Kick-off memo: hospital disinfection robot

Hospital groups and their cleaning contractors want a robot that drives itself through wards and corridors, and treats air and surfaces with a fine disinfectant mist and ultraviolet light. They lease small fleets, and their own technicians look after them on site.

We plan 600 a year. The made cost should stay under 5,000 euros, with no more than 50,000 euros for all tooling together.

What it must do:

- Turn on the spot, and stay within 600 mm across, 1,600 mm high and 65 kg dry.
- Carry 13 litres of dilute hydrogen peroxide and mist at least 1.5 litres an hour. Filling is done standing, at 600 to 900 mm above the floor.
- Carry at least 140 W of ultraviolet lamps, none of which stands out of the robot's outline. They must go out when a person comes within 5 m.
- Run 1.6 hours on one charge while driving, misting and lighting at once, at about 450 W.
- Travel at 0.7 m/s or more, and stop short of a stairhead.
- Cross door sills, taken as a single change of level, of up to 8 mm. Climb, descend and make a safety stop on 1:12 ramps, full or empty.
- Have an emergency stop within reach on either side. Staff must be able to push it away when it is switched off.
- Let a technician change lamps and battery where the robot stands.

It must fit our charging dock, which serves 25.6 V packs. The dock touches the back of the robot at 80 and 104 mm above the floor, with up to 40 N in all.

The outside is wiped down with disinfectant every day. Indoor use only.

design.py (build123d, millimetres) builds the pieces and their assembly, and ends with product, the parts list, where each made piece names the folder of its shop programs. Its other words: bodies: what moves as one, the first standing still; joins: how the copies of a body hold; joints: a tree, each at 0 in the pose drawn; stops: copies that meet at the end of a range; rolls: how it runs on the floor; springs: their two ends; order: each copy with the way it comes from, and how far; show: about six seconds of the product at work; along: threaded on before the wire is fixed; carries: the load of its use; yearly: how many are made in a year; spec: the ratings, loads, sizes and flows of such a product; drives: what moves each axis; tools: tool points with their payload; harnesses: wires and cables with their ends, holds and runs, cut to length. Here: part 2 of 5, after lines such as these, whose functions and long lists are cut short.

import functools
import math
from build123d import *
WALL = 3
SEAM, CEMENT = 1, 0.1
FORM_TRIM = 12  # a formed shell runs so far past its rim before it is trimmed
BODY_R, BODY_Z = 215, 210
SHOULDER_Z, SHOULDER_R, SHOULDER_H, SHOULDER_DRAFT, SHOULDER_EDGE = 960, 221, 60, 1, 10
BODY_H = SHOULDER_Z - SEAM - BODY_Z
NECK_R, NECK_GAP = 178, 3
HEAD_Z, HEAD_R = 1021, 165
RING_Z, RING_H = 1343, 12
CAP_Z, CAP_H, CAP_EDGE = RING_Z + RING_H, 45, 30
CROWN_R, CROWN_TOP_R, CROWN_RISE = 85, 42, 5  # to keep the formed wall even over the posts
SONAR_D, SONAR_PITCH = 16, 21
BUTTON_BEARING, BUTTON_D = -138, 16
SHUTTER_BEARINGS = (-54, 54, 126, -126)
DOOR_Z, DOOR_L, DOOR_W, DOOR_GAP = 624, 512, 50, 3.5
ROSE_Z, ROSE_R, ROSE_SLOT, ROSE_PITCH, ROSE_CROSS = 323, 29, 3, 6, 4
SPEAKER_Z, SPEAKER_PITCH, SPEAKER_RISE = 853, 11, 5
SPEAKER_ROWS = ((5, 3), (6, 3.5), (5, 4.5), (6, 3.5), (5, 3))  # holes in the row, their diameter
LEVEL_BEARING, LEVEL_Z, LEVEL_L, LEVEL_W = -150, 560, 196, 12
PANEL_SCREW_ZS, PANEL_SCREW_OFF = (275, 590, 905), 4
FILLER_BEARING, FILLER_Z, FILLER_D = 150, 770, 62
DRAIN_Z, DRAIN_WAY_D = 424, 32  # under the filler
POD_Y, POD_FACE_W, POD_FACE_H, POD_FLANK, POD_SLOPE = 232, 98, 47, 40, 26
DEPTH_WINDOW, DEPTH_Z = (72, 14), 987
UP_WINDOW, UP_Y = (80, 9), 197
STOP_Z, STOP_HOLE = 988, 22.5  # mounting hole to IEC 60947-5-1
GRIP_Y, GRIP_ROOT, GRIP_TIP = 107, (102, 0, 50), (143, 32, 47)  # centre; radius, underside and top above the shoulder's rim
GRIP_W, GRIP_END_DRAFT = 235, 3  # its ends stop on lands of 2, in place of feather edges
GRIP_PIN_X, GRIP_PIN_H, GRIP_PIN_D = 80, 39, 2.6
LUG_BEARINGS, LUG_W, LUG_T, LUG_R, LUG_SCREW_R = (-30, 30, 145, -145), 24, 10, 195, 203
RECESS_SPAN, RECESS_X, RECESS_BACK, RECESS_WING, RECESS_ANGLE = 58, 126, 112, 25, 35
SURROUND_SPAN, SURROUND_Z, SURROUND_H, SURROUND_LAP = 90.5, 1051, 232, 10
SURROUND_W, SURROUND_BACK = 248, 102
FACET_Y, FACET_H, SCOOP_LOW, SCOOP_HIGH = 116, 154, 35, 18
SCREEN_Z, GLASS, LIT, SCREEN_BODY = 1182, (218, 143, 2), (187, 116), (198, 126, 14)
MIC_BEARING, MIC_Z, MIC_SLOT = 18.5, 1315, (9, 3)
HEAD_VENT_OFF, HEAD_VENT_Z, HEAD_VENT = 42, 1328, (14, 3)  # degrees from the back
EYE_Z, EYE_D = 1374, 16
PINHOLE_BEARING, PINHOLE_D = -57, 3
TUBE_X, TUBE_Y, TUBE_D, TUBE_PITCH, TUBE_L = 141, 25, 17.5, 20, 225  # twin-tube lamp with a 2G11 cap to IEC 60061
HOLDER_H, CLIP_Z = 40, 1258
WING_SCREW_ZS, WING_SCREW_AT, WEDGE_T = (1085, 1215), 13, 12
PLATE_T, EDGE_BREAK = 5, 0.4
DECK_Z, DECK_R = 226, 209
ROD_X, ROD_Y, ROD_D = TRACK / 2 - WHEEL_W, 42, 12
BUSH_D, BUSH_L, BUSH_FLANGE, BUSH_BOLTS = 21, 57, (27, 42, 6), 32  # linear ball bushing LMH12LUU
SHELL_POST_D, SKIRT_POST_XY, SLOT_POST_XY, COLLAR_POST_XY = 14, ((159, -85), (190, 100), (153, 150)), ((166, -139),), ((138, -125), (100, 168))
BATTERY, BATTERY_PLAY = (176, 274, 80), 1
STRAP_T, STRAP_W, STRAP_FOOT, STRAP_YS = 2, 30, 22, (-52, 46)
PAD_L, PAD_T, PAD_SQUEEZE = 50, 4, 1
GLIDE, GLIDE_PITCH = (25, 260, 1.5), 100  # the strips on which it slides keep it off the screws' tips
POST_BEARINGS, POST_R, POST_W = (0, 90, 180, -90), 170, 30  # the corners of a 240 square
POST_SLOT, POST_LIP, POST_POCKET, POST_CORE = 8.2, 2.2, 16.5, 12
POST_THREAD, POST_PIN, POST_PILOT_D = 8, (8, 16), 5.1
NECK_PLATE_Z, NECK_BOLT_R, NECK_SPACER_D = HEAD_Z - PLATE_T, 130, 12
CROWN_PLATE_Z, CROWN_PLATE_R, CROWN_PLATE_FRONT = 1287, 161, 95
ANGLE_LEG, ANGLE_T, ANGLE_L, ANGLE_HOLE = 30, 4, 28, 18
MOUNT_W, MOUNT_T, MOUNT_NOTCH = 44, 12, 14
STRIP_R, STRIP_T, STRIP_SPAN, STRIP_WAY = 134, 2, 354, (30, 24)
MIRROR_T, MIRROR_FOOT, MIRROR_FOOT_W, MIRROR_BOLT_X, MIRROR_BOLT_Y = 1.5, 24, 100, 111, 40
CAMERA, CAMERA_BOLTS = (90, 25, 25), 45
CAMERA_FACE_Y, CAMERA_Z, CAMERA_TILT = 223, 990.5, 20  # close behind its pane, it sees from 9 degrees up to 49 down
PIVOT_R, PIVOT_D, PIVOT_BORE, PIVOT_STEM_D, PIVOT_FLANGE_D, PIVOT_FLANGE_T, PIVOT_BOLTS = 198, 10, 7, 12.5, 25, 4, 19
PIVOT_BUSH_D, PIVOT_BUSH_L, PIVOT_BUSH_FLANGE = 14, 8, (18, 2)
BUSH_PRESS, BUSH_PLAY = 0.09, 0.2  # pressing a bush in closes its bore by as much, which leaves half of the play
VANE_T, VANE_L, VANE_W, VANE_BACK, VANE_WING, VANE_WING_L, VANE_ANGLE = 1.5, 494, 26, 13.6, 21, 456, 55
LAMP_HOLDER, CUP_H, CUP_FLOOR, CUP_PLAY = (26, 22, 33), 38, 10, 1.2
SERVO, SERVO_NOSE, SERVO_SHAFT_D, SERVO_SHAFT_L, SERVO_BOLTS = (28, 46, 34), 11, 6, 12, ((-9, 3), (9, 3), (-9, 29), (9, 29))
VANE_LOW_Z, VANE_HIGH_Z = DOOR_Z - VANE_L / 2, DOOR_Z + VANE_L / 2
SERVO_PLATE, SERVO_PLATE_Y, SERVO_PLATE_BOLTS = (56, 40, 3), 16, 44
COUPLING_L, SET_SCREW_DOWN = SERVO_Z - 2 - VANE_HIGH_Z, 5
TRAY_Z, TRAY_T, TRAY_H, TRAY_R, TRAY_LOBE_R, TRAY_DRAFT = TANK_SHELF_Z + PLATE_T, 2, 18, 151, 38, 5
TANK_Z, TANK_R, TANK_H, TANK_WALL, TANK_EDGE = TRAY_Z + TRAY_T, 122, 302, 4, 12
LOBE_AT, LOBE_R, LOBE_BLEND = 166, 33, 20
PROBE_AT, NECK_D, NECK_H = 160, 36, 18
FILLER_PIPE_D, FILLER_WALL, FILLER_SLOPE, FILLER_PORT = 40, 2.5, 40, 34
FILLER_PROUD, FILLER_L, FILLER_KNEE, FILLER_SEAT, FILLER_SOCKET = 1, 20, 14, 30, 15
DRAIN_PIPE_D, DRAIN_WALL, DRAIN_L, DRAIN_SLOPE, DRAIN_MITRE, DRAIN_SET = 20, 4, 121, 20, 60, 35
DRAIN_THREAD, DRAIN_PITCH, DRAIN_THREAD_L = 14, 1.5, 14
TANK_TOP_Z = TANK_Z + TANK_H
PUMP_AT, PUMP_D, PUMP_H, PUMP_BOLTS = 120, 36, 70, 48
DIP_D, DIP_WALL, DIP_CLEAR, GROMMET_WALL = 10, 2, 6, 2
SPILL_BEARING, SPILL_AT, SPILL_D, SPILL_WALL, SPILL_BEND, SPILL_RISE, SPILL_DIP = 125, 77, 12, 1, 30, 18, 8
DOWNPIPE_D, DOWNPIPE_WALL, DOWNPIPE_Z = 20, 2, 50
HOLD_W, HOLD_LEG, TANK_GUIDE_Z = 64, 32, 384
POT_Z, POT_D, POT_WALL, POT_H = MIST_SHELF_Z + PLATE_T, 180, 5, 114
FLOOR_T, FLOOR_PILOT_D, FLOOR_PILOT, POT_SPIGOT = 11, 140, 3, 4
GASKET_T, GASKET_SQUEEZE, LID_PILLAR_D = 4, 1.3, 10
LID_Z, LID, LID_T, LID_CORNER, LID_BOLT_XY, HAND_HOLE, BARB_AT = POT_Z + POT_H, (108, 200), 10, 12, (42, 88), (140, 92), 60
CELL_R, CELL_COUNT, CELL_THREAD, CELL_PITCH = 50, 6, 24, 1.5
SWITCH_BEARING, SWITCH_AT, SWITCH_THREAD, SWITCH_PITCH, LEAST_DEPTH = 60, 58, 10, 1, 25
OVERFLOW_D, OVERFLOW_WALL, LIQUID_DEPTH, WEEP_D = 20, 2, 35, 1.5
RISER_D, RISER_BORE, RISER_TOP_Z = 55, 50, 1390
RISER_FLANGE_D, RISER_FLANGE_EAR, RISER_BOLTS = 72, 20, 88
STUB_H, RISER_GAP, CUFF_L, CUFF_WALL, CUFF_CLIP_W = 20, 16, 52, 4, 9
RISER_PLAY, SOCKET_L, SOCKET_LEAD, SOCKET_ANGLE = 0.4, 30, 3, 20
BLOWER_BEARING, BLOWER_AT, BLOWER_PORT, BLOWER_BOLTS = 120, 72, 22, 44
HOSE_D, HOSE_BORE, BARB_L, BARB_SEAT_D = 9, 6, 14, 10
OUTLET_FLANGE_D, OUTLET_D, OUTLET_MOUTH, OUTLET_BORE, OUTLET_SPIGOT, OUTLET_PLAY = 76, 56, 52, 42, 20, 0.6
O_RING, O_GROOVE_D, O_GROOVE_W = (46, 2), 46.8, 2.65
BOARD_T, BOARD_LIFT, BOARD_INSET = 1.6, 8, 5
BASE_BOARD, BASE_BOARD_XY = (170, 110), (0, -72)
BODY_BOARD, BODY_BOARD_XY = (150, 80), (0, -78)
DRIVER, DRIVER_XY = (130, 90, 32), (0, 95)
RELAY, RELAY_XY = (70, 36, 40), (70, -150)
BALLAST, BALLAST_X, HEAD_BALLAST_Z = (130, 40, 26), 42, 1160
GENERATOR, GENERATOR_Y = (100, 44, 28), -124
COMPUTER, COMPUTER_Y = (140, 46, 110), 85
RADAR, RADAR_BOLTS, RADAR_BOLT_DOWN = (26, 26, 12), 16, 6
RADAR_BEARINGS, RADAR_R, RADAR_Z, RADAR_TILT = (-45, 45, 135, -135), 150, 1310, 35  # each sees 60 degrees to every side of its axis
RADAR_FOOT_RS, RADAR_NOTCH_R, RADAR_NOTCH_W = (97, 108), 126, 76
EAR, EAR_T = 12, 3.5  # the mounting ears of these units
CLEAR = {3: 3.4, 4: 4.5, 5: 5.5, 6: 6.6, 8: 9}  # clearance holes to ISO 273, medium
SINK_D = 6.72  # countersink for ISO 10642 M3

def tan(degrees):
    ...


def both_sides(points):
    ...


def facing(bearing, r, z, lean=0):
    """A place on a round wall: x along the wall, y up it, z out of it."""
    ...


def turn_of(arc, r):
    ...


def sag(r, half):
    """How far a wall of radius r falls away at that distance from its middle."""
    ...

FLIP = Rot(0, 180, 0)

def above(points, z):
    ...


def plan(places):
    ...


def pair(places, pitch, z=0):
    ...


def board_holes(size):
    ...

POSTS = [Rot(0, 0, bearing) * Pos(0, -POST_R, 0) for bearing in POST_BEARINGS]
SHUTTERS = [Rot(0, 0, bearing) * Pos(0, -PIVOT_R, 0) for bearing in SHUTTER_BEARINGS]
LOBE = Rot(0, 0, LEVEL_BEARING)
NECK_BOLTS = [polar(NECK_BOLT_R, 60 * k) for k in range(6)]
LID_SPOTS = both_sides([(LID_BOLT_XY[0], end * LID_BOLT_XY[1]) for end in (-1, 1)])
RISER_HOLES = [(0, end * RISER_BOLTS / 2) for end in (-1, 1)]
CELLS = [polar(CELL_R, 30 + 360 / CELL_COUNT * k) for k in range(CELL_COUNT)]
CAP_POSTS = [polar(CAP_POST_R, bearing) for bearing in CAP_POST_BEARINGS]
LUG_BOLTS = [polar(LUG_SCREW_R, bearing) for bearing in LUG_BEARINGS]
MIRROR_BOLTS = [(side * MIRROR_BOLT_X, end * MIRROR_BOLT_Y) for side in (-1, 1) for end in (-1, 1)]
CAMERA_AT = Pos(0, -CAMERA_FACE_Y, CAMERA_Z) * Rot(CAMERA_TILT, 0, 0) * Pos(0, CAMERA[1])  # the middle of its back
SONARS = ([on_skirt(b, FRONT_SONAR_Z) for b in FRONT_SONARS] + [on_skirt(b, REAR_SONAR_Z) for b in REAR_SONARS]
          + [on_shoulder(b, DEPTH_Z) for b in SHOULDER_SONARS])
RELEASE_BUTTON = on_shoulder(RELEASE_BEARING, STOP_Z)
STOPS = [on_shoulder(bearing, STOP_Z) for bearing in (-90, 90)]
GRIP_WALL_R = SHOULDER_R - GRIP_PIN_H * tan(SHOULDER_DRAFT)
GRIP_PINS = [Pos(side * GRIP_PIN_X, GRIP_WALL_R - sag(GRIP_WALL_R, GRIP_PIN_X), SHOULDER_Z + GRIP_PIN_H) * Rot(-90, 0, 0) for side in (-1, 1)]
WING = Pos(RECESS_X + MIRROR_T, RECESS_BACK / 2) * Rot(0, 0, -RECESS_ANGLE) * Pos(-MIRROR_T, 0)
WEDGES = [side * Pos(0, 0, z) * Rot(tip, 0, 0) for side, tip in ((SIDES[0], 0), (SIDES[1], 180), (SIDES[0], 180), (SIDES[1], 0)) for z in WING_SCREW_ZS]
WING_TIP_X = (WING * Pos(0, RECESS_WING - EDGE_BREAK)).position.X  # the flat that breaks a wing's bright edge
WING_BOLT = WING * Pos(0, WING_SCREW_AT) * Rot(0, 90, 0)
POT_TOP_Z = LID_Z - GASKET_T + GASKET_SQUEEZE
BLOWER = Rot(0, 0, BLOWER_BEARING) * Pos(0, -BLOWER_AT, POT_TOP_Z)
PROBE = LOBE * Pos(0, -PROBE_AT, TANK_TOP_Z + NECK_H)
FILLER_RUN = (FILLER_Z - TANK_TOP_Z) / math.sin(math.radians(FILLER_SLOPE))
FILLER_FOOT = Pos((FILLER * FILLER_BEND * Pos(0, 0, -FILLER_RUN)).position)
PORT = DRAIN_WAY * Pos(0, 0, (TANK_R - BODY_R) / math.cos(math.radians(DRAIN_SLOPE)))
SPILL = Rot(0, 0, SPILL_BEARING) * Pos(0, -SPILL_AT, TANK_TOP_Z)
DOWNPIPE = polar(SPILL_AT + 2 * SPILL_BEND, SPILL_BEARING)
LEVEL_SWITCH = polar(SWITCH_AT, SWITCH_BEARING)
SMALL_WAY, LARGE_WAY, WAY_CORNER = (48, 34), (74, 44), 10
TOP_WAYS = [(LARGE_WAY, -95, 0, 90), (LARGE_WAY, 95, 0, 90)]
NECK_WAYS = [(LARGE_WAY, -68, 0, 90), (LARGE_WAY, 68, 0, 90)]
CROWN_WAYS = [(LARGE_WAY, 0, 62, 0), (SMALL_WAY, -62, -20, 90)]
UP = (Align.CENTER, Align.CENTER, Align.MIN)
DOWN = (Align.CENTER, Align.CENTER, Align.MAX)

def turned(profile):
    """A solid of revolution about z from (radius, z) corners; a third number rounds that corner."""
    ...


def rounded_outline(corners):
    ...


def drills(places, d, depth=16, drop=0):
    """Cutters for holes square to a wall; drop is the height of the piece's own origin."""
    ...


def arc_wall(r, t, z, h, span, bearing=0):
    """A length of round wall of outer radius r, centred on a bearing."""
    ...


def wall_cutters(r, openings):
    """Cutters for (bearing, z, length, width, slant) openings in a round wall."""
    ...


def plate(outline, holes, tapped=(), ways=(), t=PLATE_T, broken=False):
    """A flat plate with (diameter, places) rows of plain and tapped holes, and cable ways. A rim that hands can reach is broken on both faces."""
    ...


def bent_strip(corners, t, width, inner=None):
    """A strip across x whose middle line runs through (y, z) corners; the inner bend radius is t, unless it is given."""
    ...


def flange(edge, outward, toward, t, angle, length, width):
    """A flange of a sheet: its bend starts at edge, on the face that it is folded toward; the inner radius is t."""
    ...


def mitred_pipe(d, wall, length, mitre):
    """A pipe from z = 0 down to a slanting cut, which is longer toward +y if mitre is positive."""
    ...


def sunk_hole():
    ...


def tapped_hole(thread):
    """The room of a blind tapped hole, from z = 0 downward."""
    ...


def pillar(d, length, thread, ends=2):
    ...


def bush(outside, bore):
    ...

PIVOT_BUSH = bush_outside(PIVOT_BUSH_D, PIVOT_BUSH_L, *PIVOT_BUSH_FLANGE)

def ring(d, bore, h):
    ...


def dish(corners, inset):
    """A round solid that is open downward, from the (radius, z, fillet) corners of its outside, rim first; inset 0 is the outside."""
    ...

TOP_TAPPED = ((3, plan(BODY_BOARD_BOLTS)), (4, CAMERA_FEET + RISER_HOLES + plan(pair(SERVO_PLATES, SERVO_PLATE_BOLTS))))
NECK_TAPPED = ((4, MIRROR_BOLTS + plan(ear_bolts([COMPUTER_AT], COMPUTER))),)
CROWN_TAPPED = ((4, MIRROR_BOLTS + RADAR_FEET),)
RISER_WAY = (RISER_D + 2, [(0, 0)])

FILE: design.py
def make_top_plate():
    with BuildSketch() as outline:
        Circle(DECK_R + 2)
        with Locations(*SHUTTERS):
            RectangleRounded(SERVO[0] + 2, 2 * (SERVO[1] - SERVO_NOSE + 2), 4, mode=Mode.SUBTRACT)
    holes = ((CLEAR[POST_THREAD], plan(POSTS)), (CLEAR[5], NECK_BOLTS), (CLEAR[4], LUG_BOLTS), RISER_WAY)
    return plate(outline.sketch, holes, TOP_TAPPED, TOP_WAYS)


def make_servo_plate():
    """It hangs a servo through its notch in the top plate, so that each shutter is fitted by itself."""
    with BuildSketch() as outline:
        RectangleRounded(*SERVO_PLATE[:2], 4)
    holes = ((CLEAR[3], [(x, y - SERVO_PLATE_Y) for x, y in SERVO_BOLTS]), (CLEAR[4], both_sides([(SERVO_PLATE_BOLTS / 2, 0)])))
    return plate(outline.sketch, holes, t=SERVO_PLATE[2])


MOUNT_AXIS = Pos(0, POST_R + POST_W / 2)  # the robot's axis, seen from a panel mount
MOUNT_TAPS = [MOUNT_AXIS * facing(side * PANEL_SCREW_OFF, BODY_R - WALL, 0) for side in (-1, 1)]
MOUNT_BOLT = facing(0, ANGLE_T, 0)


def panel_mount_outline():
    with BuildSketch() as outline:
        with Locations(MOUNT_AXIS):
            Circle(BODY_R - WALL)
        Rectangle(MOUNT_W, POST_W, align=(Align.CENTER, Align.MAX), mode=Mode.INTERSECT)
        with Locations((0, -ANGLE_T)):
            RectangleRounded(MOUNT_NOTCH, POST_W, 2, align=(Align.CENTER, Align.MAX), mode=Mode.SUBTRACT)
    return outline.sketch


def make_panel_mount():
    with BuildPart() as part:
        extrude(panel_mount_outline(), amount=MOUNT_T / 2, both=True)
        with Locations(MOUNT_BOLT):
            Hole(CLEAR[5] / 2)
        with Locations(*MOUNT_TAPS):
            add(tapped_hole(3), mode=Mode.SUBTRACT)
    return part.part


# ================================================================ Body panels and shutters
PANEL_SPAN = 180 - turn_of(SEAM, BODY_R)
PANEL_BOLTS = [facing(side * (90 - PANEL_SCREW_OFF), BODY_R, z - BODY_Z) for side in (-1, 1) for z in PANEL_SCREW_ZS]


def panel_openings(rear):
    """Bearing from the panel's middle, height above its foot, length, width and slant of each opening."""
    found = []
    for bearing in SHUTTER_BEARINGS[:2]:
        found += [(bearing, DOOR_Z, DOOR_L + 2 * DOOR_GAP, DOOR_W + 2 * DOOR_GAP, 90), (bearing, ROSE_Z, ROSE_SLOT, ROSE_SLOT, 0)]
        for slant in (45, 135, 225, 315):
            for across in (k * ROSE_PITCH for k in range(-2, 3)):
                start, end = abs(across) + ROSE_CROSS, math.sqrt(ROSE_R ** 2 - across ** 2)
                middle = Vector((start + end) / 2, across).rotate(Axis.Z, slant)
                found.append((bearing + turn_of(middle.X, BODY_R), ROSE_Z + middle.Y, end - start, ROSE_SLOT, slant))
    if rear:
        found.append((LEVEL_BEARING + 180, LEVEL_Z, LEVEL_L, LEVEL_W, 90))
        found += [(FILLER_BEARING - 180, z, d, d, 0) for z, d in ((FILLER_Z, FILLER_D + 2 * DOOR_GAP), (DRAIN_Z, DRAIN_WAY_D))]
    for row, (count, d) in enumerate(SPEAKER_ROWS):
        found += [(turn_of((k - (count - 1) / 2) * SPEAKER_PITCH, BODY_R), SPEAKER_Z + (row - 2) * SPEAKER_RISE, d, d, 0) for k in range(count)]
    return [(bearing, z - BODY_Z, *shape) for bearing, z, *shape in found]


def body_panel(rear):
    with BuildPart() as part:
        add(arc_wall(BODY_R, WALL, 0, BODY_H, PANEL_SPAN))
        add(wall_cutters(BODY_R, panel_openings(rear)), mode=Mode.SUBTRACT)
        with Locations(*PANEL_BOLTS):
            add(sunk_hole(), mode=Mode.SUBTRACT)
    return part.part


def make_front_panel():
    return body_panel(rear=False)


def make_rear_panel():
    return body_panel(rear=True)


LEVEL_PANE = (BODY_R - WALL, 2, -LEVEL_L / 2 - 8, LEVEL_L + 16, 8)


def make_level_window():
    return arc_wall(*LEVEL_PANE)


def make_shutter_door():
    with BuildPart() as part:
        add(arc_wall(BODY_R, WALL, -DOOR_L, 2 * DOOR_L, 30))
        add(wall_cutters(BODY_R, [(0, 0, DOOR_L, DOOR_W, 90)]), mode=Mode.INTERSECT)
    return part.part


def make_shutter_reflector():
    """A trough round the lamp, with a tab at each end for the pivots; the door is bonded to its back."""
    face = VANE_T - VANE_BACK
    with BuildPart() as part:
        with Locations((0, face - VANE_T / 2)):
            Box(VANE_W, VANE_T, VANE_L - 4 * VANE_T)
        for way in (-1, 1):
            add(flange((way * VANE_W / 2, face, 0), (way, 0, 0), (0, 1, 0), VANE_T, VANE_ANGLE, VANE_WING, VANE_WING_L))
            add(flange((0, face, way * (VANE_L / 2 - 2 * VANE_T)), (0, 0, way), (0, 1, 0), VANE_T, 90, LAMP_HOLDER[1], VANE_W))
        Hole(PIVOT_D / 2)
        with GridLocations(PIVOT_BOLTS, 0, 2, 1):
            Hole(CLEAR[3] / 2)
    return part.part


PIVOT_STEM = VANE_LOW_Z - TRAY_Z - PIVOT_BUSH_FLANGE[1]
PIVOT_L, JOURNAL_R = PIVOT_STEM + PIVOT_BUSH_FLANGE[1] + PIVOT_BUSH_L, (PIVOT_D - BUSH_PLAY) / 2
PIVOT_OUTSIDE = [(JOURNAL_R - 0.5, -PIVOT_L), (JOURNAL_R, 0.5 - PIVOT_L), (JOURNAL_R, -PIVOT_STEM), (PIVOT_STEM_D / 2, -PIVOT_STEM),
                 (PIVOT_STEM_D / 2, -PIVOT_FLANGE_T), (PIVOT_FLANGE_D / 2, -PIVOT_FLANGE_T), (PIVOT_FLANGE_D / 2, 0)]
COUPLING_OUTSIDE = [(PIVOT_FLANGE_D / 2, 0), (PIVOT_FLANGE_D / 2, PIVOT_FLANGE_T), (PIVOT_STEM_D / 2, PIVOT_FLANGE_T),
                    (PIVOT_STEM_D / 2, COUPLING_L - 0.5), (PIVOT_STEM_D / 2 - 0.5, COUPLING_L)]
COUPLING_BORE_L, COUPLING_MOUTH, PIVOT_MOUTH = SERVO_SHAFT_L + 2, 1, 0.4
SET_SCREW = facing(0, PIVOT_STEM_D / 2, COUPLING_L - SET_SCREW_DOWN)


def make_shutter_pivot():
    """Hollow, for the lamp's wires"""
    with BuildPart() as part:
        add(bush(PIVOT_OUTSIDE, PIVOT_BORE))
        chamfer(part.edges().group_by(Axis.Z)[0].sort_by(SortBy.RADIUS)[0], PIVOT_MOUTH)
        with GridLocations(PIVOT_BOLTS, 0, 2, 1):
            Hole(CLEAR[3] / 2)
    return part.part


def make_shutter_coupling():
    """A set screw holds it on the flat of the servo's shaft"""
    with BuildPart() as part:
        add(turned([(0, 0), *COUPLING_OUTSIDE, (0, COUPLING_L)]))
        with Locations((0, 0, COUPLING_L)):
            CounterSinkHole(SERVO_SHAFT_D / 2, SERVO_SHAFT_D / 2 + COUPLING_MOUTH, COUPLING_BORE_L, 90)
        with GridLocations(PIVOT_BOLTS, 0, 2, 1):
            Hole(CLEAR[3] / 2)
        with Locations(SET_SCREW):
            Hole(1.5, PIVOT_STEM_D / 2)
    return part.part


def make_pivot_bush():
    return bush(PIVOT_BUSH, PIVOT_D)


# ================================================================ Mist generator
def tank_outline(r, lobe_r, blend, lobes=(0,)):
    """Round, with a lobe that brings the liquid's level up to the window and carries the level probe; lobes: their bearings from that one."""
    with BuildSketch() as outline:
        Circle(r)
        with Locations(*[Rot(0, 0, bearing) * Pos(0, -LOBE_AT / 2) for bearing in lobes]):
            SlotCenterToCenter(LOBE_AT, 2 * lobe_r, rotation=90)
        roots = pair([Rot(0, 0, bearing) * Pos(0, sag(r, lobe_r) - r) for bearing in lobes], 2 * lobe_r)
        fillet([outline.vertices().sort_by_distance(root.position)[0] for root in roots], blend)
    return outline.sketch


IN_TANK, IN_TRAY = ((LOBE * Pos(0, 0, z)).inverse() for z in (TANK_Z, TRAY_Z))
TANK_NECKS = [Pos(0, 0, TANK_TOP_Z + NECK_H), PROBE]
TANK_HOLES = ((OVERFLOW_D + 2 * GROMMET_WALL, [IN_TANK * neck for neck in TANK_NECKS]), (DIP_D + 2 * GROMMET_WALL, [Pos(0, -PUMP_AT, TANK_H)]),
              (SPILL_D + 2 * GROMMET_WALL, [IN_TANK * SPILL]), (FILLER_PORT, [IN_TANK * FILLER_FOOT]))
TRAY_HOLES = ((DOWNPIPE_D, [IN_TRAY * Pos(*DOWNPIPE, TANK_Z)]),)


@functools.cache
def tank_form(inset):
    top, neck_r = TANK_H - inset, NECK_D / 2 - inset
    with BuildPart() as body:
        with BuildSketch(Plane.XY.offset(inset)):
            add(tank_outline(TANK_R - inset, LOBE_R - inset, LOBE_BLEND + inset))
        extrude(amount=top - inset)
        fillet(body.edges().group_by(Axis.Z)[0] + body.edges().group_by(Axis.Z)[-1], TANK_EDGE - inset)
        root = 1 + inset
        with Locations((0, 0, top), (0, -PROBE_AT, top)):
            add(turned([(0, -1), (neck_r + root + 0.5, -1), (neck_r + root + 0.5, 0), (neck_r, 0, root), (neck_r, NECK_H, 5 - inset), (0, NECK_H)]))
    return body.part


def make_tank():
    with BuildPart() as part:
        add(tank_form(0))
        for d, places in TANK_HOLES:
            add(drills(places, d, 12), mode=Mode.SUBTRACT)
        add(drills([IN_TANK * PORT], DRAIN_PIPE_D, 24), mode=Mode.SUBTRACT)
        add(tank_form(TANK_WALL), mode=Mode.SUBTRACT)
    return part.part


FILLER_NECK = (FILLER_PIPE_D, FILLER_WALL, FILLER_RUN - FILLER_SEAT, 90 - FILLER_SLOPE)
DRAIN_PIPE = (DRAIN_PIPE_D, DRAIN_WALL, DRAIN_L, DRAIN_MITRE)
DRAIN_TAP_L, DRAIN_DRILL_L = DRAIN_THREAD_L + 3, DRAIN_THREAD_L + 8


def make_filler_neck():
    """Welded over the port in the tank's top, it rises to the mouth in the rear panel."""
    return mitred_pipe(*FILLER_NECK)


def make_tank_outlet():
    """Welded through the tank's wall, with its mouth on the floor; the drain cock screws into its outer end, above the tray."""
    with BuildPart() as part:
        add(mitred_pipe(*DRAIN_PIPE))
        Hole((DRAIN_THREAD - DRAIN_PITCH) / 2, DRAIN_DRILL_L)
        Hole(DRAIN_THREAD / 2, DRAIN_TAP_L)
    return part.part


def tray_form(grow):
    """The room inside the tray, or with grow its outside."""
    floor = TRAY_T - grow
    with BuildPart() as body:
        with BuildSketch(Plane.XY.offset(floor)):
            add(tank_outline(TRAY_R + grow, TRAY_LOBE_R + grow, 12 - grow, (0, FILLER_BEARING - LEVEL_BEARING)))
        extrude(amount=TRAY_H + FORM_TRIM - floor, taper=-TRAY_DRAFT)
        fillet(body.edges().group_by(Axis.Z)[0], 4 + grow)
    return body.part


def make_drip_tray():
    """It lies under the tank, its filler and its drain, and empties by the downpipe."""
    with BuildPart() as part:
        add(tray_form(TRAY_T))
        split(bisect_by=Plane.XY.offset(TRAY_H), keep=Keep.BOTTOM)
        add(tray_form(0), mode=Mode.SUBTRACT)
        for d, places in TRAY_HOLES:
            add(drills(places, d), mode=Mode.SUBTRACT)
    return part.part


def make_downpipe():
    """It leads drips and overfill past the electrics, to the floor."""
    return ring(DOWNPIPE_D, DOWNPIPE_D - 2 * DOWNPIPE_WALL, TANK_Z - DOWNPIPE_Z)


def make_vent_pipe():
    """The tank's only vent, and its overflow: it ends inside the downpipe."""
    with BuildPart() as part:
        with BuildLine(Plane.YZ) as path:
            Line((0, -SPILL_DIP), (0, SPILL_RISE))
            CenterArc((-SPILL_BEND, SPILL_RISE), SPILL_BEND, 0, 180)
            Line((-2 * SPILL_BEND, SPILL_RISE), (-2 * SPILL_BEND, -TANK_H - SPILL_DIP))
        with BuildSketch(Plane.XY.offset(-SPILL_DIP)):
            Circle(SPILL_D / 2)
            Circle(SPILL_D / 2 - SPILL_WALL, mode=Mode.SUBTRACT)
        sweep(path=path.wire())
    return part.part


HOLD_END = POST_R - POST_W / 2
HOLD_BOLTS = [facing(bearing, HOLD_END - ANGLE_T, HOLD_LEG - 9) * FLIP for bearing in (0, 180)]


def make_tank_strap():
    """It lies across the tank between the side posts, and its eye takes the tank's middle neck."""
    end = HOLD_END - ANGLE_T / 2
    with BuildPart() as part:
        add(bent_strip([(-end, HOLD_LEG), (-end, ANGLE_T / 2), (end, ANGLE_T / 2), (end, HOLD_LEG)], ANGLE_T, HOLD_W))
        Hole(NECK_D / 2 + 1.25)
        add(drills(HOLD_BOLTS, CLEAR[5]), mode=Mode.SUBTRACT)
    return part.part


POT_FIT_R = POT_D / 2 - POT_WALL - 0.8
FLOOR_OUTSIDE = [(FLOOR_PILOT_D / 2 - 0.5, -FLOOR_PILOT), (FLOOR_PILOT_D / 2, 0.5 - FLOOR_PILOT), (FLOOR_PILOT_D / 2, 0), (POT_D / 2, 0),
                 (POT_D / 2, FLOOR_T), (POT_FIT_R, FLOOR_T), (POT_FIT_R, FLOOR_T + POT_SPIGOT - 1), (POT_FIT_R - 1, FLOOR_T + POT_SPIGOT)]
IN_POT_TOP = (LOBE * Pos(0, 0, POT_TOP_Z - LID_T)).inverse()
POT_TOP_TAPPED = ((4, plan(pair([IN_POT_TOP * BLOWER], BLOWER_BOLTS))),)
POT_TUBE_L = POT_TOP_Z - LID_T - POT_Z - FLOOR_T
STUB_L = LID_T + STUB_H
RISER_Z = LID_Z + STUB_L + RISER_GAP
CUFF_Z = RISER_Z - (RISER_GAP + CUFF_L) / 2
DIP_Z = TANK_Z + TANK_WALL + DIP_CLEAR
CELL_Z, POOL_Z = POT_Z - FLOOR_PILOT, POT_Z + FLOOR_T + POT_SPIGOT  # the chamber floor's underside and top
OVERFLOW_L, RISER_L = POOL_Z + LIQUID_DEPTH - DIP_Z, RISER_TOP_Z - SOCKET_L - RISER_Z
FLOOR_THREADS = ((CELL_THREAD, CELL_PITCH, CELLS), (SWITCH_THREAD, SWITCH_PITCH, [LEVEL_SWITCH]))


def make_chamber_floor():
    with BuildPart() as part:
        add(bush(FLOOR_OUTSIDE, OVERFLOW_D))
        for d, _, spots in FLOOR_THREADS:
            with Locations(*spots):
                Hole(d / 2)
    return part.part


def make_chamber_wall():
    return ring(POT_D, POT_D - 2 * POT_WALL, POT_TUBE_L)


WEEP_HOLE = facing(0, OVERFLOW_D / 2, OVERFLOW_L - LIQUID_DEPTH + 3)

def make_overflow_pipe():
    """Its rim sets the depth over the transducers; when the pump stops, the chamber drains through the weep hole.
    Its foot stands in the tank's liquid, so that no mist leaves by the vent."""
    with BuildPart() as part:
        add(ring(OVERFLOW_D, OVERFLOW_D - 2 * OVERFLOW_WALL, OVERFLOW_L))
        with Locations(WEEP_HOLE):
            Hole(WEEP_D / 2, 2 * OVERFLOW_WALL)
    return part.part


def make_dip_tube():
    return ring(DIP_D, DIP_D - 2 * DIP_WALL, POT_Z - DIP_Z)


def make_riser():
    return ring(RISER_D, RISER_BORE, RISER_L)


SOCKET_INSIDE = [(RISER_BORE / 2 + SOCKET_LEAD * tan(SOCKET_ANGLE), SOCKET_L), (RISER_BORE / 2, SOCKET_L - SOCKET_LEAD), (RISER_BORE / 2, 0)]


def make_riser_socket():
    """Butt-welded onto the riser: a bored seat with a lead-in for the outlet's O-ring, to ISO 3601-2."""
    return turned([(RISER_D / 2, 0), (RISER_D / 2, SOCKET_L), *SOCKET_INSIDE])


def make_riser_flange():
    """Welded round the riser, it hangs it in the top plate."""
    with BuildSketch() as outline:
        Circle(RISER_FLANGE_D / 2)
        SlotCenterToCenter(RISER_BOLTS, RISER_FLANGE_EAR, rotation=90)
    return plate(outline.sketch, ((RISER_D + RISER_PLAY, [(0, 0)]), (CLEAR[4], RISER_HOLES)), t=LID_T)


def make_chamber_top():
    """Welded onto the wall; it carries the blower beside the hand hole."""
    with BuildSketch() as outline:
        Circle(POT_D / 2)
        SlotOverall(*HAND_HOLE, rotation=90, mode=Mode.SUBTRACT)
    return plate(outline.sketch, ((BLOWER_PORT, plan([IN_POT_TOP * BLOWER])),), POT_TOP_TAPPED, t=LID_T)


def make_lid_gasket():
    """The lid's pillars locate it."""
    with BuildSketch() as outline:
        RectangleRounded(*LID, LID_CORNER)
        SlotOverall(*HAND_HOLE, rotation=90, mode=Mode.SUBTRACT)
    return plate(outline.sketch, ((LID_PILLAR_D, LID_SPOTS),), t=GASKET_T)


def make_chamber_lid():
    """With the cuff slid up the riser and the feed hose off, it lifts by 8 and draws out at the back."""
    with BuildSketch() as outline:
        RectangleRounded(*LID, LID_CORNER)
    return plate(outline.sketch, ((CLEAR[4], LID_SPOTS), (RISER_D + RISER_PLAY, [(0, 0)]), (BARB_SEAT_D, [(0, -BARB_AT)])), t=LID_T)


def make_lid_stub():
    return ring(RISER_D, RISER_BORE, STUB_L)


BARB_BORE, BARB_COLLAR, BARB_TAIL = 4, 4, 16
BARB_OUTSIDE = [(BARB_SEAT_D / 2 - 0.5, -BARB_TAIL), (BARB_SEAT_D / 2, 0.5 - BARB_TAIL), (BARB_SEAT_D / 2, 0), (7, 0), (7, BARB_COLLAR), (HOSE_BORE / 2 + 0.2, BARB_COLLAR),
                (HOSE_BORE / 2 + 0.2, BARB_COLLAR + BARB_L - 2), (HOSE_BORE / 2 - 0.3, BARB_COLLAR + BARB_L)]


def make_feed_nipple():
    return bush(BARB_OUTSIDE, BARB_BORE)


OUTLET_Z = CAP_Z + CAP_H + CROWN_RISE
OUTLET_NECK = OUTLET_Z - RISER_TOP_Z - 2
OUTLET_L, OUTLET_FIT_R, OUTLET_PILOT_R = OUTLET_NECK + OUTLET_SPIGOT, RISER_BORE / 2 - 0.15, (OUTLET_D - OUTLET_PLAY) / 2
OUTLET_OUTSIDE = [(OUTLET_FIT_R - 1, -OUTLET_L), (OUTLET_FIT_R, 2 - OUTLET_L), (OUTLET_FIT_R, -OUTLET_NECK), (OUTLET_D / 2 - 1, -OUTLET_NECK),
                  (OUTLET_PILOT_R, -WALL - 2), (OUTLET_PILOT_R, 0),
                  (OUTLET_FLANGE_D / 2, 0), (OUTLET_FLANGE_D / 2, 1.5), (OUTLET_FLANGE_D / 2 - 3, WALL)]
OUTLET_INSIDE = [(OUTLET_MOUTH / 2, WALL), (OUTLET_BORE / 2, -12), (OUTLET_BORE / 2, -OUTLET_L)]
O_GROOVE_AT = 7 - OUTLET_L


def make_mist_outlet():
    """A nozzle that is pushed in until its flange lies on the cap. Its O-ring holds it in the riser, down which its condensate runs back."""
    with BuildPart() as part:
        add(turned(OUTLET_OUTSIDE + OUTLET_INSIDE))
        with Locations((0, 0, O_GROOVE_AT)):
            add(ring(RISER_D, O_GROOVE_D, O_GROOVE_W), mode=Mode.SUBTRACT)
    return part.part


# ================================================================ Shoulder
SHOULDER_HOLES = ((SONAR_D, pair(SONARS[4:], SONAR_PITCH)), (STOP_HOLE, STOPS), (BUTTON_D, [RELEASE_BUTTON]), (3, GRIP_PINS))
GRIP_GATE, GATE_FLAT = Pos(0, SHOULDER_R, 8.8), (8, 3, 2)
NECK_SPACER = (NECK_SPACER_D, NECK_PLATE_Z - SHOULDER_Z, 5)


def shoulder_drum(inset):
    return dish([(SHOULDER_R, 0), (SHOULDER_R - SHOULDER_H * tan(SHOULDER_DRAFT), SHOULDER_H, SHOULDER_EDGE)], inset)


@functools.cache
def shoulder_form(inset):
    """The shoulder as a solid, with the camera's pod on its front. The pod runs down to the rim"""
    depth, low, top = 50, -4 * WALL - 10, 2 * SHOULDER_H
    root = POD_FACE_W / 2 + depth / tan(POD_FLANK)
    with BuildPart() as pod:
        with BuildSketch(Plane.XY.offset(low)):
            Polygon((-POD_FACE_W / 2, -POD_Y), (POD_FACE_W / 2, -POD_Y), (root, depth - POD_Y), (-root, depth - POD_Y), align=None)
            if inset:
                offset(amount=-inset)
        extrude(amount=top - inset - low, taper=SHOULDER_DRAFT)
        apex = POD_FACE_H + POD_Y * tan(POD_SLOPE) - inset / math.cos(math.radians(POD_SLOPE))
        add(turned([(0, low), ((apex - low) / tan(POD_SLOPE), low), (0, apex)]), mode=Mode.INTERSECT)
        fillet([e for e in pod.edges() if e.center().Z > low + 1 and e.center().Y < depth - POD_Y - 8], 6 - inset)
        Hole(SHOULDER_R - SHOULDER_EDGE)
    with BuildPart() as body:
        add(shoulder_drum(inset))
        add(pod.part)
    return body.part


def make_shoulder_ring():
    with BuildPart() as part:
        add(shoulder_form(0))
        split(bisect_by=Plane.XY)
        add(shoulder_form(WALL), mode=Mode.SUBTRACT)
        Hole(NECK_R + NECK_GAP)
        with BuildSketch(facing(0, POD_Y, DEPTH_Z - SHOULDER_Z)):
            SlotOverall(*DEPTH_WINDOW)
        with BuildSketch(Pos(0, -UP_Y, SHOULDER_H)):
            SlotOverall(*UP_WINDOW)
        extrude(amount=-2 * WALL, mode=Mode.SUBTRACT)
        for d, places in SHOULDER_HOLES:
            add(drills(places, d, drop=SHOULDER_Z), mode=Mode.SUBTRACT)
    return part.part


def make_depth_window():
    with BuildPart() as part:
        with BuildSketch():
            SlotOverall(DEPTH_WINDOW[0] - 0.2, DEPTH_WINDOW[1] - 0.2)
        extrude(amount=WALL)
    return part.part


def grip_form(inset):
    """The ledge at the back of the shoulder: the rim of a disc that runs into the ring."""
    (root_r, root_low, root_high), (tip_r, tip_low, tip_high) = GRIP_ROOT, GRIP_TIP
    with BuildPart() as body:
        with BuildSketch(Plane.XZ):
            add(rounded_outline([(root_r, root_low), (tip_r, tip_low, 7), (tip_r, tip_high, 7), (root_r, root_high)]))
            if inset:
                offset(amount=-inset)
        revolve(axis=Axis.Z, revolution_arc=180)
        for side in (-1, 1):
            end = (side * GRIP_W / 2, GRIP_WALL_R - sag(GRIP_WALL_R, GRIP_W / 2) - GRIP_Y, 0)
            split(bisect_by=Plane(end, z_dir=(side, tan(GRIP_END_DRAFT), 0)), keep=Keep.BOTTOM)
    return Pos(0, GRIP_Y) * body.part


def grip_pins():
    """Two pins that locate it in the ring."""
    return [(Pos(0, 0, -SHOULDER_Z) * place * Pos(0, 0, -WALL) * Solid.make_cone(GRIP_PIN_D / 2, GRIP_PIN_D / 2 + 0.5, 50)) & grip_form(WALL / 2)
            for place in GRIP_PINS]


def make_grip():
    with BuildPart() as part:
        add(grip_form(0))
        with Locations(GRIP_GATE):
            Box(*GATE_FLAT, align=UP)
        add(grip_form(WALL), mode=Mode.SUBTRACT)
        add(shoulder_drum(0), mode=Mode.SUBTRACT)
        add(grip_pins())
    return part.part


def make_shoulder_lug():
    """Cemented inside the ring's rim"""
    with BuildPart() as part:
        with BuildSketch():
            with Locations((0, LUG_SCREW_R)):
                Circle(SHOULDER_R - WALL - 0.2)
            with Locations((0, LUG_SCREW_R - LUG_R)):
                Rectangle(LUG_W, 2 * LUG_W, align=(Align.CENTER, Align.MAX), mode=Mode.INTERSECT)
        extrude(amount=LUG_T)
        Hole(2)
    return part.part


def make_camera_bracket():
    """Its foot lies round the front post's screw, and its leg leans forward with the camera."""
    leg = Pos(0, POST_R, -SHOULDER_Z) * CAMERA_AT * facing(180, STRAP_T / 2, 0)
    _, y, z = (leg * Pos(0, 6)).position
    with BuildPart() as part:
        add(bent_strip([(14, STRAP_T / 2), (y + (z - STRAP_T / 2) * tan(CAMERA_TILT), STRAP_T / 2), (y, z)], STRAP_T, CAMERA_BOLTS + 14))
        add(drills([Pos()], 15) + drills(pair([Pos()], CAMERA_BOLTS), CLEAR[4]) + drills(pair([leg], CAMERA_BOLTS), CLEAR[3]), mode=Mode.SUBTRACT)
    return part.part


# ================================================================ Head
HEAD_H, RECESS_H = RING_Z - 0.5 - HEAD_Z, CROWN_PLATE_Z - HEAD_Z
HEAD_SPAN = 180 - turn_of(SEAM, HEAD_R)
MIC_OPENINGS = [(side * MIC_BEARING, MIC_Z - HEAD_Z, *MIC_SLOT, 0) for side in (-1, 1)]
HEAD_VENTS = [(side * HEAD_VENT_OFF, HEAD_VENT_Z - HEAD_Z, *HEAD_VENT, 0) for side in (-1, 1)]
CAP_POST = (SHELL_POST_D, CAP_Z + CAP_H - WALL - CROWN_PLATE_Z - PLATE_T, 4, 1)
EYE = facing(0, HEAD_R - 1, EYE_Z)
CAP_HOLES = ((EYE_D, [EYE]), (PINHOLE_D, [facing(PINHOLE_BEARING, HEAD_R - 1, EYE_Z)]))
HOLDER_BOLTS, HOLDER_BOLT_UP, HOLDER_WAY = 30, 16, 10


def make_neck_plate():
    with BuildSketch() as outline:
        Circle(NECK_R)
    return plate(outline.sketch, ((CLEAR[5], NECK_BOLTS), RISER_WAY), NECK_TAPPED, NECK_WAYS, broken=True)


def make_neck_spacer():
    return pillar(*NECK_SPACER)


def make_crown_plate():
    """It roofs the lamp recesses, and is cut away under each radar."""
    with BuildSketch() as outline:
        Circle(CROWN_PLATE_R)
        split(bisect_by=Plane.XZ.offset(CROWN_PLATE_FRONT), keep=Keep.BOTTOM)
        with Locations(*[Rot(0, 0, bearing) * Pos(0, -HEAD_R) for bearing in RADAR_BEARINGS]):
            RectangleRounded(RADAR_NOTCH_W, 2 * (HEAD_R - RADAR_NOTCH_R), 5, mode=Mode.SUBTRACT)
    return plate(outline.sketch, ((CLEAR[4], CAP_POSTS), RISER_WAY), CROWN_TAPPED, CROWN_WAYS, broken=True)


RADAR_TAPS = pair([Pos(0, -RADAR_BOLT_DOWN, -RADAR[2]) * FLIP], RADAR_BOLTS)


def make_radar_bracket():
    """Its leg leans out over the crown plate's edge, so that the radar sees the floor beside the robot."""
    radar = facing(0, RADAR_R, RADAR_Z - CROWN_PLATE_Z - PLATE_T, -RADAR_TILT)
    _, y, z = (radar * Pos(0, 1, -RADAR[2] - STRAP_T / 2)).position
    with BuildPart() as part:
        add(bent_strip([(8 - RADAR_FOOT_RS[0], STRAP_T / 2), (y + (z - STRAP_T / 2) * tan(RADAR_TILT), STRAP_T / 2), (y, z)], STRAP_T, RADAR[0]))
        add(drills([Pos(0, -r) for r in RADAR_FOOT_RS], CLEAR[4]) + drills([radar * tap for tap in RADAR_TAPS], CLEAR[3]), mode=Mode.SUBTRACT)
    return part.part


def bent_reflector():
    t, back = MIRROR_T, RECESS_X - MIRROR_T
    with BuildPart() as part:
        with BuildSketch(Plane.YZ.offset(back)):
            with Locations((0, RECESS_H / 2)):
                Rectangle(RECESS_BACK, RECESS_H - 4 * t)
            with Locations((-TUBE_Y, 0), (TUBE_Y, 0)):
                with Locations((0, HOLDER_BOLT_UP)):
                    Circle(HOLDER_WAY / 2, mode=Mode.SUBTRACT)
                with Locations((-HOLDER_BOLTS / 2, HOLDER_BOLT_UP), (HOLDER_BOLTS / 2, HOLDER_BOLT_UP), (0, CLIP_Z - HEAD_Z)):
                    Circle(CLEAR[3] / 2, mode=Mode.SUBTRACT)
            with Locations((0, HEAD_BALLAST_Z - HEAD_Z)):
                with GridLocations(0, BALLAST[0] + EAR, 1, 2):
                    Circle(CLEAR[4] / 2, mode=Mode.SUBTRACT)
        extrude(amount=t)
        for way in (-1, 1):
            add(flange((RECESS_X, way * RECESS_BACK / 2, RECESS_H / 2), (0, way, 0), (1, 0, 0), t, RECESS_ANGLE, RECESS_WING, RECESS_H - 4 * t))
            add(flange((back, 0, RECESS_H / 2 + way * (RECESS_H / 2 - 2 * t)), (0, 0, way), (-1, 0, 0), t, 90, MIRROR_FOOT - 2 * t, MIRROR_FOOT_W))
        with Locations(*MIRROR_BOLTS[2:]):
            Hole(CLEAR[4] / 2)
        add(drills([wedge * WING_BOLT for wedge in WEDGES[2:4] + WEDGES[6:]], CLEAR[3], drop=HEAD_Z), mode=Mode.SUBTRACT)
    return part.part


def make_head_reflector():
    """It lines a lamp recess, and the two of them carry the crown plate."""
    with BuildPart() as part:
        add(bent_reflector())
        split(bisect_by=Plane.YZ.offset(WING_TIP_X), keep=Keep.BOTTOM)
    return part.part


def head_shell():
    with BuildPart() as part:
        add(arc_wall(HEAD_R, WALL, 0, HEAD_H, HEAD_SPAN))
        for bearing in (-90, 90):
            add(arc_wall(HEAD_R + 1, WALL + 2, 0, RECESS_H, RECESS_SPAN, bearing), mode=Mode.SUBTRACT)
    return part.part


def make_head_front():
    with BuildPart() as part:
        add(head_shell())
        add(arc_wall(HEAD_R + 1, WALL + 2, SURROUND_Z - HEAD_Z, SURROUND_H, SURROUND_SPAN), mode=Mode.SUBTRACT)
        add(wall_cutters(HEAD_R, MIC_OPENINGS), mode=Mode.SUBTRACT)
    return part.part


def make_head_back():
    with BuildPart() as part:
        add(head_shell())
        add(wall_cutters(HEAD_R, HEAD_VENTS), mode=Mode.SUBTRACT)
    return part.part


WEDGE_TAP = WING_BOLT * Pos(0, 0, -MIRROR_T)


def wedge_outline():
    with BuildSketch() as outline:
        Circle(HEAD_R - WALL - 0.1)
        with Locations(WING * Pos(-MIRROR_T, WING_SCREW_AT - 6)):
            Rectangle(16, 2 * RECESS_WING, align=(Align.MAX, Align.MIN), mode=Mode.INTERSECT)
    return outline.sketch


def make_head_lug():
    """Cemented inside a head shell; it is screwed to the reflector's wing"""
    with BuildPart() as part:
        extrude(wedge_outline(), amount=WEDGE_T / 2, both=True)
        with Locations(WEDGE_TAP):
            add(tapped_hole(3), mode=Mode.SUBTRACT)
    return part.part


SURROUND_LOW, SURROUND_HIGH = SURROUND_Z - SURROUND_LAP - SCREEN_Z, SURROUND_Z + SURROUND_H + SURROUND_LAP - SCREEN_Z
SCREEN_OPENING = (SCREEN_BODY[0] + 2, SCREEN_BODY[1] + 2, 6.5)


@functools.cache
def surround_form(inset):
    """The head's drum with the screen's facet scooped out of it, about the screen's middle."""
    r, run = HEAD_R - WALL - 0.1, HEAD_R - WALL - FACET_Y
    with BuildPart() as body:
        with Locations((0, 0, SURROUND_LOW - 2 * FORM_TRIM)):
            Cylinder(r - inset, SURROUND_HIGH - SURROUND_LOW + 4 * FORM_TRIM, align=UP)
        with BuildSketch(Plane.YZ):
            add(rounded_outline([(-FACET_Y - 2 * run, -FACET_H / 2 - 2 * SCOOP_LOW), (-FACET_Y, -FACET_H / 2, 6),
                                 (-FACET_Y, FACET_H / 2, 6), (-FACET_Y - 2 * run, FACET_H / 2 + 2 * SCOOP_HIGH)]))
            if inset:
                offset(amount=inset)
        extrude(amount=HEAD_R, both=True, mode=Mode.SUBTRACT)
        fillet(body.faces().filter_by(GeomType.CYLINDER).sort_by(SortBy.AREA)[-1].inner_wires()[0].edges(), 4 - inset)
    return body.part


def make_screen_surround():
    with BuildPart() as part:
        add(surround_form(0))
        with Locations((0, -SURROUND_BACK - HEAD_R / 2, SURROUND_LOW)):
            Box(SURROUND_W, HEAD_R, SURROUND_HIGH - SURROUND_LOW, align=UP, mode=Mode.INTERSECT)
        add(surround_form(WALL), mode=Mode.SUBTRACT)
        with BuildSketch(Plane.XZ):
            RectangleRounded(*SCREEN_OPENING)
        extrude(amount=HEAD_R, mode=Mode.SUBTRACT)
    return part.part


LIGHT_RING = (HEAD_R, WALL, 0, RING_H - 0.1, 359.8)


def make_light_ring():
    return arc_wall(*LIGHT_RING)


STRIP_CARRIER = (STRIP_R, WALL, 0, RING_H + CAP_H - WALL, 359.8)
EYE_WAY = (0, EYE_Z - RING_Z, *STRIP_WAY, 0)


def make_strip_carrier():
    """A white wall that hangs from the cap: the LED strip sticks on its outside and faces the light ring"""
    with BuildPart() as part:
        add(arc_wall(*STRIP_CARRIER))
        add(wall_cutters(STRIP_R, [EYE_WAY]), mode=Mode.SUBTRACT)
    return part.part


def cap_form(inset):
    return dish([(HEAD_R, 0), (HEAD_R - CAP_H * tan(2), CAP_H, CAP_EDGE), (CROWN_R, CAP_H, 60), (CROWN_TOP_R, CAP_H + CROWN_RISE, 30)], inset)


def make_cap():
    with BuildPart() as part:
        add(cap_form(0))
        add(cap_form(WALL), mode=Mode.SUBTRACT)
        split(bisect_by=Plane.XY)
        Hole(OUTLET_D / 2)
        for d, places in CAP_HOLES:
            add(drills(places, d, drop=CAP_Z), mode=Mode.SUBTRACT)
    return part.part


def make_cap_post():
    return pillar(*CAP_POST)


def make_lid_pillar():
    return pillar(*LID_PILLAR)


LID_PILLAR = (LID_PILLAR_D, POT_H, 4)


# ================================================================ Circuit boards
def board(size):
    with BuildPart() as part:
        with BuildSketch():
            RectangleRounded(*size, 3)
            with Locations(*board_holes(size)):
                Circle(1.6, mode=Mode.SUBTRACT)
        extrude(amount=BOARD_T)
    return part.part


def make_base_board():
    return board(BASE_BOARD)


def make_body_board():
    return board(BODY_BOARD)


# ================================================================ Standard parts
HEADS = {"ISO4762": {3: (5.5, 3, 2.5), 4: (7, 4, 3), 5: (8.5, 5, 4), 6: (10, 6, 5), 8: (13, 8, 6)},
         "ISO7380": {3: (5.7, 1.65, 2), 4: (7.6, 2.2, 2.5), 5: (9.5, 2.75, 3), 6: (10.5, 3.3, 4)},
         "ISO10642": {3: (SINK_D, 1.86, 2)}, "ISO4026": {3: (3, 0, 1.5)}, "TAPPING": {3.5: (6.6, 2.9, 2.5)}}  # head across, high, key
NUTS = {3: (5.5, 2.4), 4: (7, 3.2), 5: (8, 4.7)}  # ISO 4032: across flats, high
LOCK_NUT_HEIGHTS = {4: 5, 5: 6.2}  # ISO 10511, over the nylon ring


@functools.cache
def make_screw(name):
    standard, size = name.split()
    d, length = map(float, size.lstrip("M").split("x"))
    across, high, key = HEADS[standard][d]
    r, big = d / 2, across / 2
    head = {"ISO4762": [(r, 0), (big, 0), (big, high * 0.9), (big * 0.9, high)], "ISO10642": [(r, -high), (big, 0)], "ISO4026": [(r, 0)]}.get(
        standard, [(r, 0), (big, 0), (big, high * 0.2), (big * 0.78, high * 0.68), (big * 0.45, high)])
    with BuildPart() as part:
        add(turned([(0, -length), (r * 0.78, -length), (r, d * 0.12 - length), *head, (0, head[-1][1])]))
        with BuildSketch(Plane.XY.offset(head[-1][1])):
            RegularPolygon(key / 2, 6, major_radius=False)
        extrude(amount=-key * 0.55, mode=Mode.SUBTRACT)
    return part.part


def hexagon(flats, high, bore):
    with BuildPart() as part:
        with BuildSketch():
            RegularPolygon(flats / 2, 6, major_radius=False, rotation=30)
            Circle(bore / 2, mode=Mode.SUBTRACT)
        extrude(amount=high)
    return part.part


def make_nut(name):
    thread = int(name.split("M")[1])
    with BuildPart() as part:
        add(hexagon(*NUTS[thread], thread))
        if name.startswith("ISO10511"):
            add(ring(NUTS[thread][0] - 0.8, thread, LOCK_NUT_HEIGHTS[thread]))
    return part.part


def make_dowel(d, length):
    with BuildPart() as part:
        Cylinder(d / 2, length, align=UP)
        chamfer(part.edges().filter_by(GeomType.CIRCLE), d / 10)
    return part.part


THUMB_HEADS = {4: (16, 3.5, 8, 9.5), 5: (20, 4, 10, 11.5)}  # DIN 464: head across and thick, collar across, height
THUMB_L = 20


def make_thumb_screw(d):
    across, thick, collar, high = THUMB_HEADS[d]
    return turned([(0, -THUMB_L), (d / 2 - 0.5, -THUMB_L), (d / 2, 0.5 - THUMB_L), (d / 2, 0), (collar / 2, 0), (collar / 2, high - thick),
                   (across / 2, high - thick, 0.5), (across / 2, high, 0.5), (0, high)])


def make_guide_bush():
    with BuildPart() as part:
        with BuildSketch():
            Circle(BUSH_FLANGE[1] / 2)
            Rectangle(BUSH_FLANGE[0], 2 * BUSH_FLANGE[1], mode=Mode.INTERSECT)
        extrude(amount=BUSH_FLANGE[2])
        Cylinder(BUSH_D / 2 - 0.01, BUSH_L - BUSH_FLANGE[2], align=DOWN)
        Hole(ROD_D / 2 + 0.02)
        with Locations(*above([(0, -BUSH_BOLTS / 2), (0, BUSH_BOLTS / 2)], BUSH_FLANGE[2])):
            CounterBoreHole(CLEAR[4] / 2, 3.75, BUSH_SINK)
    return part.part


BUSH_SINK, SLOT_NUT_H = 4.1, 6


def make_slot_nut():
    """M5 nut for an 8 mm slot; z = 0 bears under the slot's lips, and a sprung ball keeps it where it is put."""
    with BuildPart() as part:
        with BuildSketch(Plane.XZ):
            half = [(3.9, 1), (3.9, 0), (7.5, 0), (7.5, -2.5), (4.5, -SLOT_NUT_H)]
            Polygon(*half[::-1], *[(-x, z) for x, z in half], align=None)
        extrude(amount=8, both=True)
        Hole(2.5)
        with Locations((0, 5.5, 2 + POST_LIP - (POST_W - POST_CORE) / 2)):
            Sphere(2)
    return part.part


def make_board_standoff():
    with BuildPart() as part:
        add(hexagon(5.5, BOARD_LIFT, 3))
        with Locations((0, 0, 1.5)):
            Cylinder(1.5, 1.5 + PLATE_T, align=DOWN)
    return part.part


def make_o_ring():
    with BuildPart() as part:
        Torus((O_GROOVE_D + RISER_BORE) / 4, O_RING[1] / 2)
    return part.part


def make_grommet(bore, wall=TANK_WALL):
    r, seat = bore / 2 - 0.2, bore / 2 + GROMMET_WALL + 0.2
    under = -wall - 0.4
    return turned([(r, 3), (r, under - 3), (seat - 0.8, under - 3), (seat + 0.6, under), (seat, under), (seat, 0), (seat + 1.5, 0), (seat + 1.5, 3)])


LINER_T, LINER_LIP = 1.5, 2.5


def make_cable_grommet(size):
    def outline(grow):
        return size[0] + 2 * grow, size[1] + 2 * grow, WAY_CORNER + grow

    with BuildPart() as part:
        with BuildSketch():
            RectangleRounded(*outline(0))
        extrude(amount=PLATE_T)
        with BuildSketch(Plane.XY.offset(-LINER_T), Plane.XY.offset(PLATE_T)):
            RectangleRounded(*outline(LINER_LIP))
        extrude(amount=LINER_T)
        with BuildSketch():
            RectangleRounded(*outline(-LINER_T))
        extrude(amount=2 * PLATE_T, both=True, mode=Mode.SUBTRACT)
    return part.part


SEAL_W = 4


def make_neck_seal():
    """A sponge strip round the neck plate, which the shoulder ring squeezes into the gap."""
    return ring(2 * (NECK_R + SEAL_W), 2 * NECK_R, SEAL_W)


def make_glide_strip():
    with BuildPart() as part:
        Box(*GLIDE, align=DOWN)
    return part.part


def make_battery_pad():
    with BuildPart() as part:
        Box(PAD_L, STRAP_W - 5, PAD_T, align=DOWN)
    return part.part


# ================================================================ Bought units
PLUG_ROOMS = {"XT60": (16, 8.6, 9), "XT30": (10.6, 5.6, 7), "MR30": (12.2, 6, 7), "USB-A": (13, 5.6, 13), "USB-C": (9.2, 3.6, 7), "RJ45": (12, 6, 14),
              "Mini-Fit 2x3": (14.2, 10, 10)}
PIN_PITCHES = {"PH": (2, 5), "XH": (2.5, 6.2), "VH": (3.96, 9)}


def socket_room(plug):
    if plug in PLUG_ROOMS:
        return PLUG_ROOMS[plug]
    _, series, pins = plug.split()
    pitch, across = PIN_PITCHES[series]
    return pitch * int(pins) + 3, across, 7.5


def with_sockets(body, sockets):
    with BuildPart() as part:
        add(body)
        for plug, place in sockets.values():
            with Locations(place):
                Box(*socket_room(plug), align=DOWN, mode=Mode.SUBTRACT)
                if plug == "XT60":
                    with GridLocations(7.2, 0, 2, 1):
                        Cylinder(1.75, socket_room(plug)[2], align=DOWN)
    return part.part


def case(size, sockets, fins=()):
    """A boxed unit with an ear at each end; fins: the x of each cooling groove."""
    with BuildPart() as part:
        with BuildSketch():
            RectangleRounded(*size[:2], 2)
        extrude(amount=size[2])
        with BuildSketch():
            RectangleRounded(size[0] + 2 * EAR, min(size[1], 30) - 1, 3)
            with GridLocations(size[0] + EAR, 0, 2, 1):
                Circle(CLEAR[4] / 2, mode=Mode.SUBTRACT)
        extrude(amount=EAR_T)
        for x in fins:
            with Locations((x, -size[1] / 2, 0), (x, size[1] / 2, 0)):
                Box(4, 10, size[2], align=UP, mode=Mode.SUBTRACT)
    return with_sockets(part.part, sockets)


def on_top(size, x, y=0, turn=0):
    return Pos(x, y, size[2]) * Rot(0, 0, turn)


def on_end(size, side, y=0):
    return Pos(0, y, 0) * facing(90 * side, size[0] / 2, size[2] - 8)


def on_pack(x, z):
    """A place on the pack's rear face, behind the hatch."""
    return Pos(x, 0) * facing(180, BATTERY[1] / 2, z)


BATTERY_SOCKETS = {"main": ("XT60", on_pack(-57, 56)), "drive": ("XT60", on_pack(57, 56)), "jack": ("XT30", on_pack(-76, 44)), "dock": ("XT30", on_pack(-56, 32)),
                   "switch": ("JST PH 2", on_pack(-76, 68)), "reserve": ("JST XH 2", on_pack(76, 68)), "data": ("JST PH 5", on_pack(75, 48))}
DRIVER_SOCKETS = {"power": ("XT60", on_top(DRIVER, 18, -30)), "bus": ("JST PH 6", on_top(DRIVER, -14, -30)), "release": ("JST XH 2", on_top(DRIVER, 50, 28)),
                  "phases 1": ("MR30", on_top(DRIVER, -50, -20)), "encoder 1": ("JST PH 10", on_top(DRIVER, -50, -5)),
                  "phases 2": ("MR30", on_top(DRIVER, 50, -20)), "encoder 2": ("JST PH 10", on_top(DRIVER, 50, -5))}
RELAY_SOCKETS = {"inputs": ("JST XH 12", on_top(RELAY, -16, -6)), "outputs": ("JST XH 14", on_top(RELAY, 14, 6))}
LAMP_PLUG, LAMP_PLUG_PINS = "Mini-Fit 2x3", (1, 4, 3, 6)  # 600 V, each contact in its own well; the empty middle pair keeps the tube's ends 8.4 apart
BALLAST_SOCKETS = {"power": ("JST VH 2", on_top(BALLAST, 0)), "lamp 1": (LAMP_PLUG, on_end(BALLAST, -1)), "lamp 2": (LAMP_PLUG, on_end(BALLAST, 1))}
HEAD_BALLAST_SOCKETS = {"power": ("JST VH 2", on_top(BALLAST, -30)), "lamp 1": (LAMP_PLUG, on_end(BALLAST, -1, -10)), "lamp 2": (LAMP_PLUG, on_end(BALLAST, -1, 10))}
GENERATOR_SOCKETS = {"power": ("JST VH 2", on_end(GENERATOR, 1)), "cells": ("JST XH 12", facing(180, GENERATOR[1] / 2, GENERATOR[2] - 6)),
                     "level": ("JST PH 3", on_top(GENERATOR, -38))}
COMPUTER_SOCKETS = {"power": ("JST XH 4", on_top(COMPUTER, -56, 0, 90)), "mic": ("JST PH 2", on_top(COMPUTER, -40, 0, 90)),
                    "eye": ("USB-A", on_top(COMPUTER, -22, 0, 90)), "screen": ("USB-C", on_top(COMPUTER, 4, 0, 90)),
                    "up": ("USB-A", on_top(COMPUTER, 22, 0, 90)), "depth": ("USB-A", on_top(COMPUTER, 38, 0, 90)), "lidar": ("RJ45", on_top(COMPUTER, 57, 0, 90))}
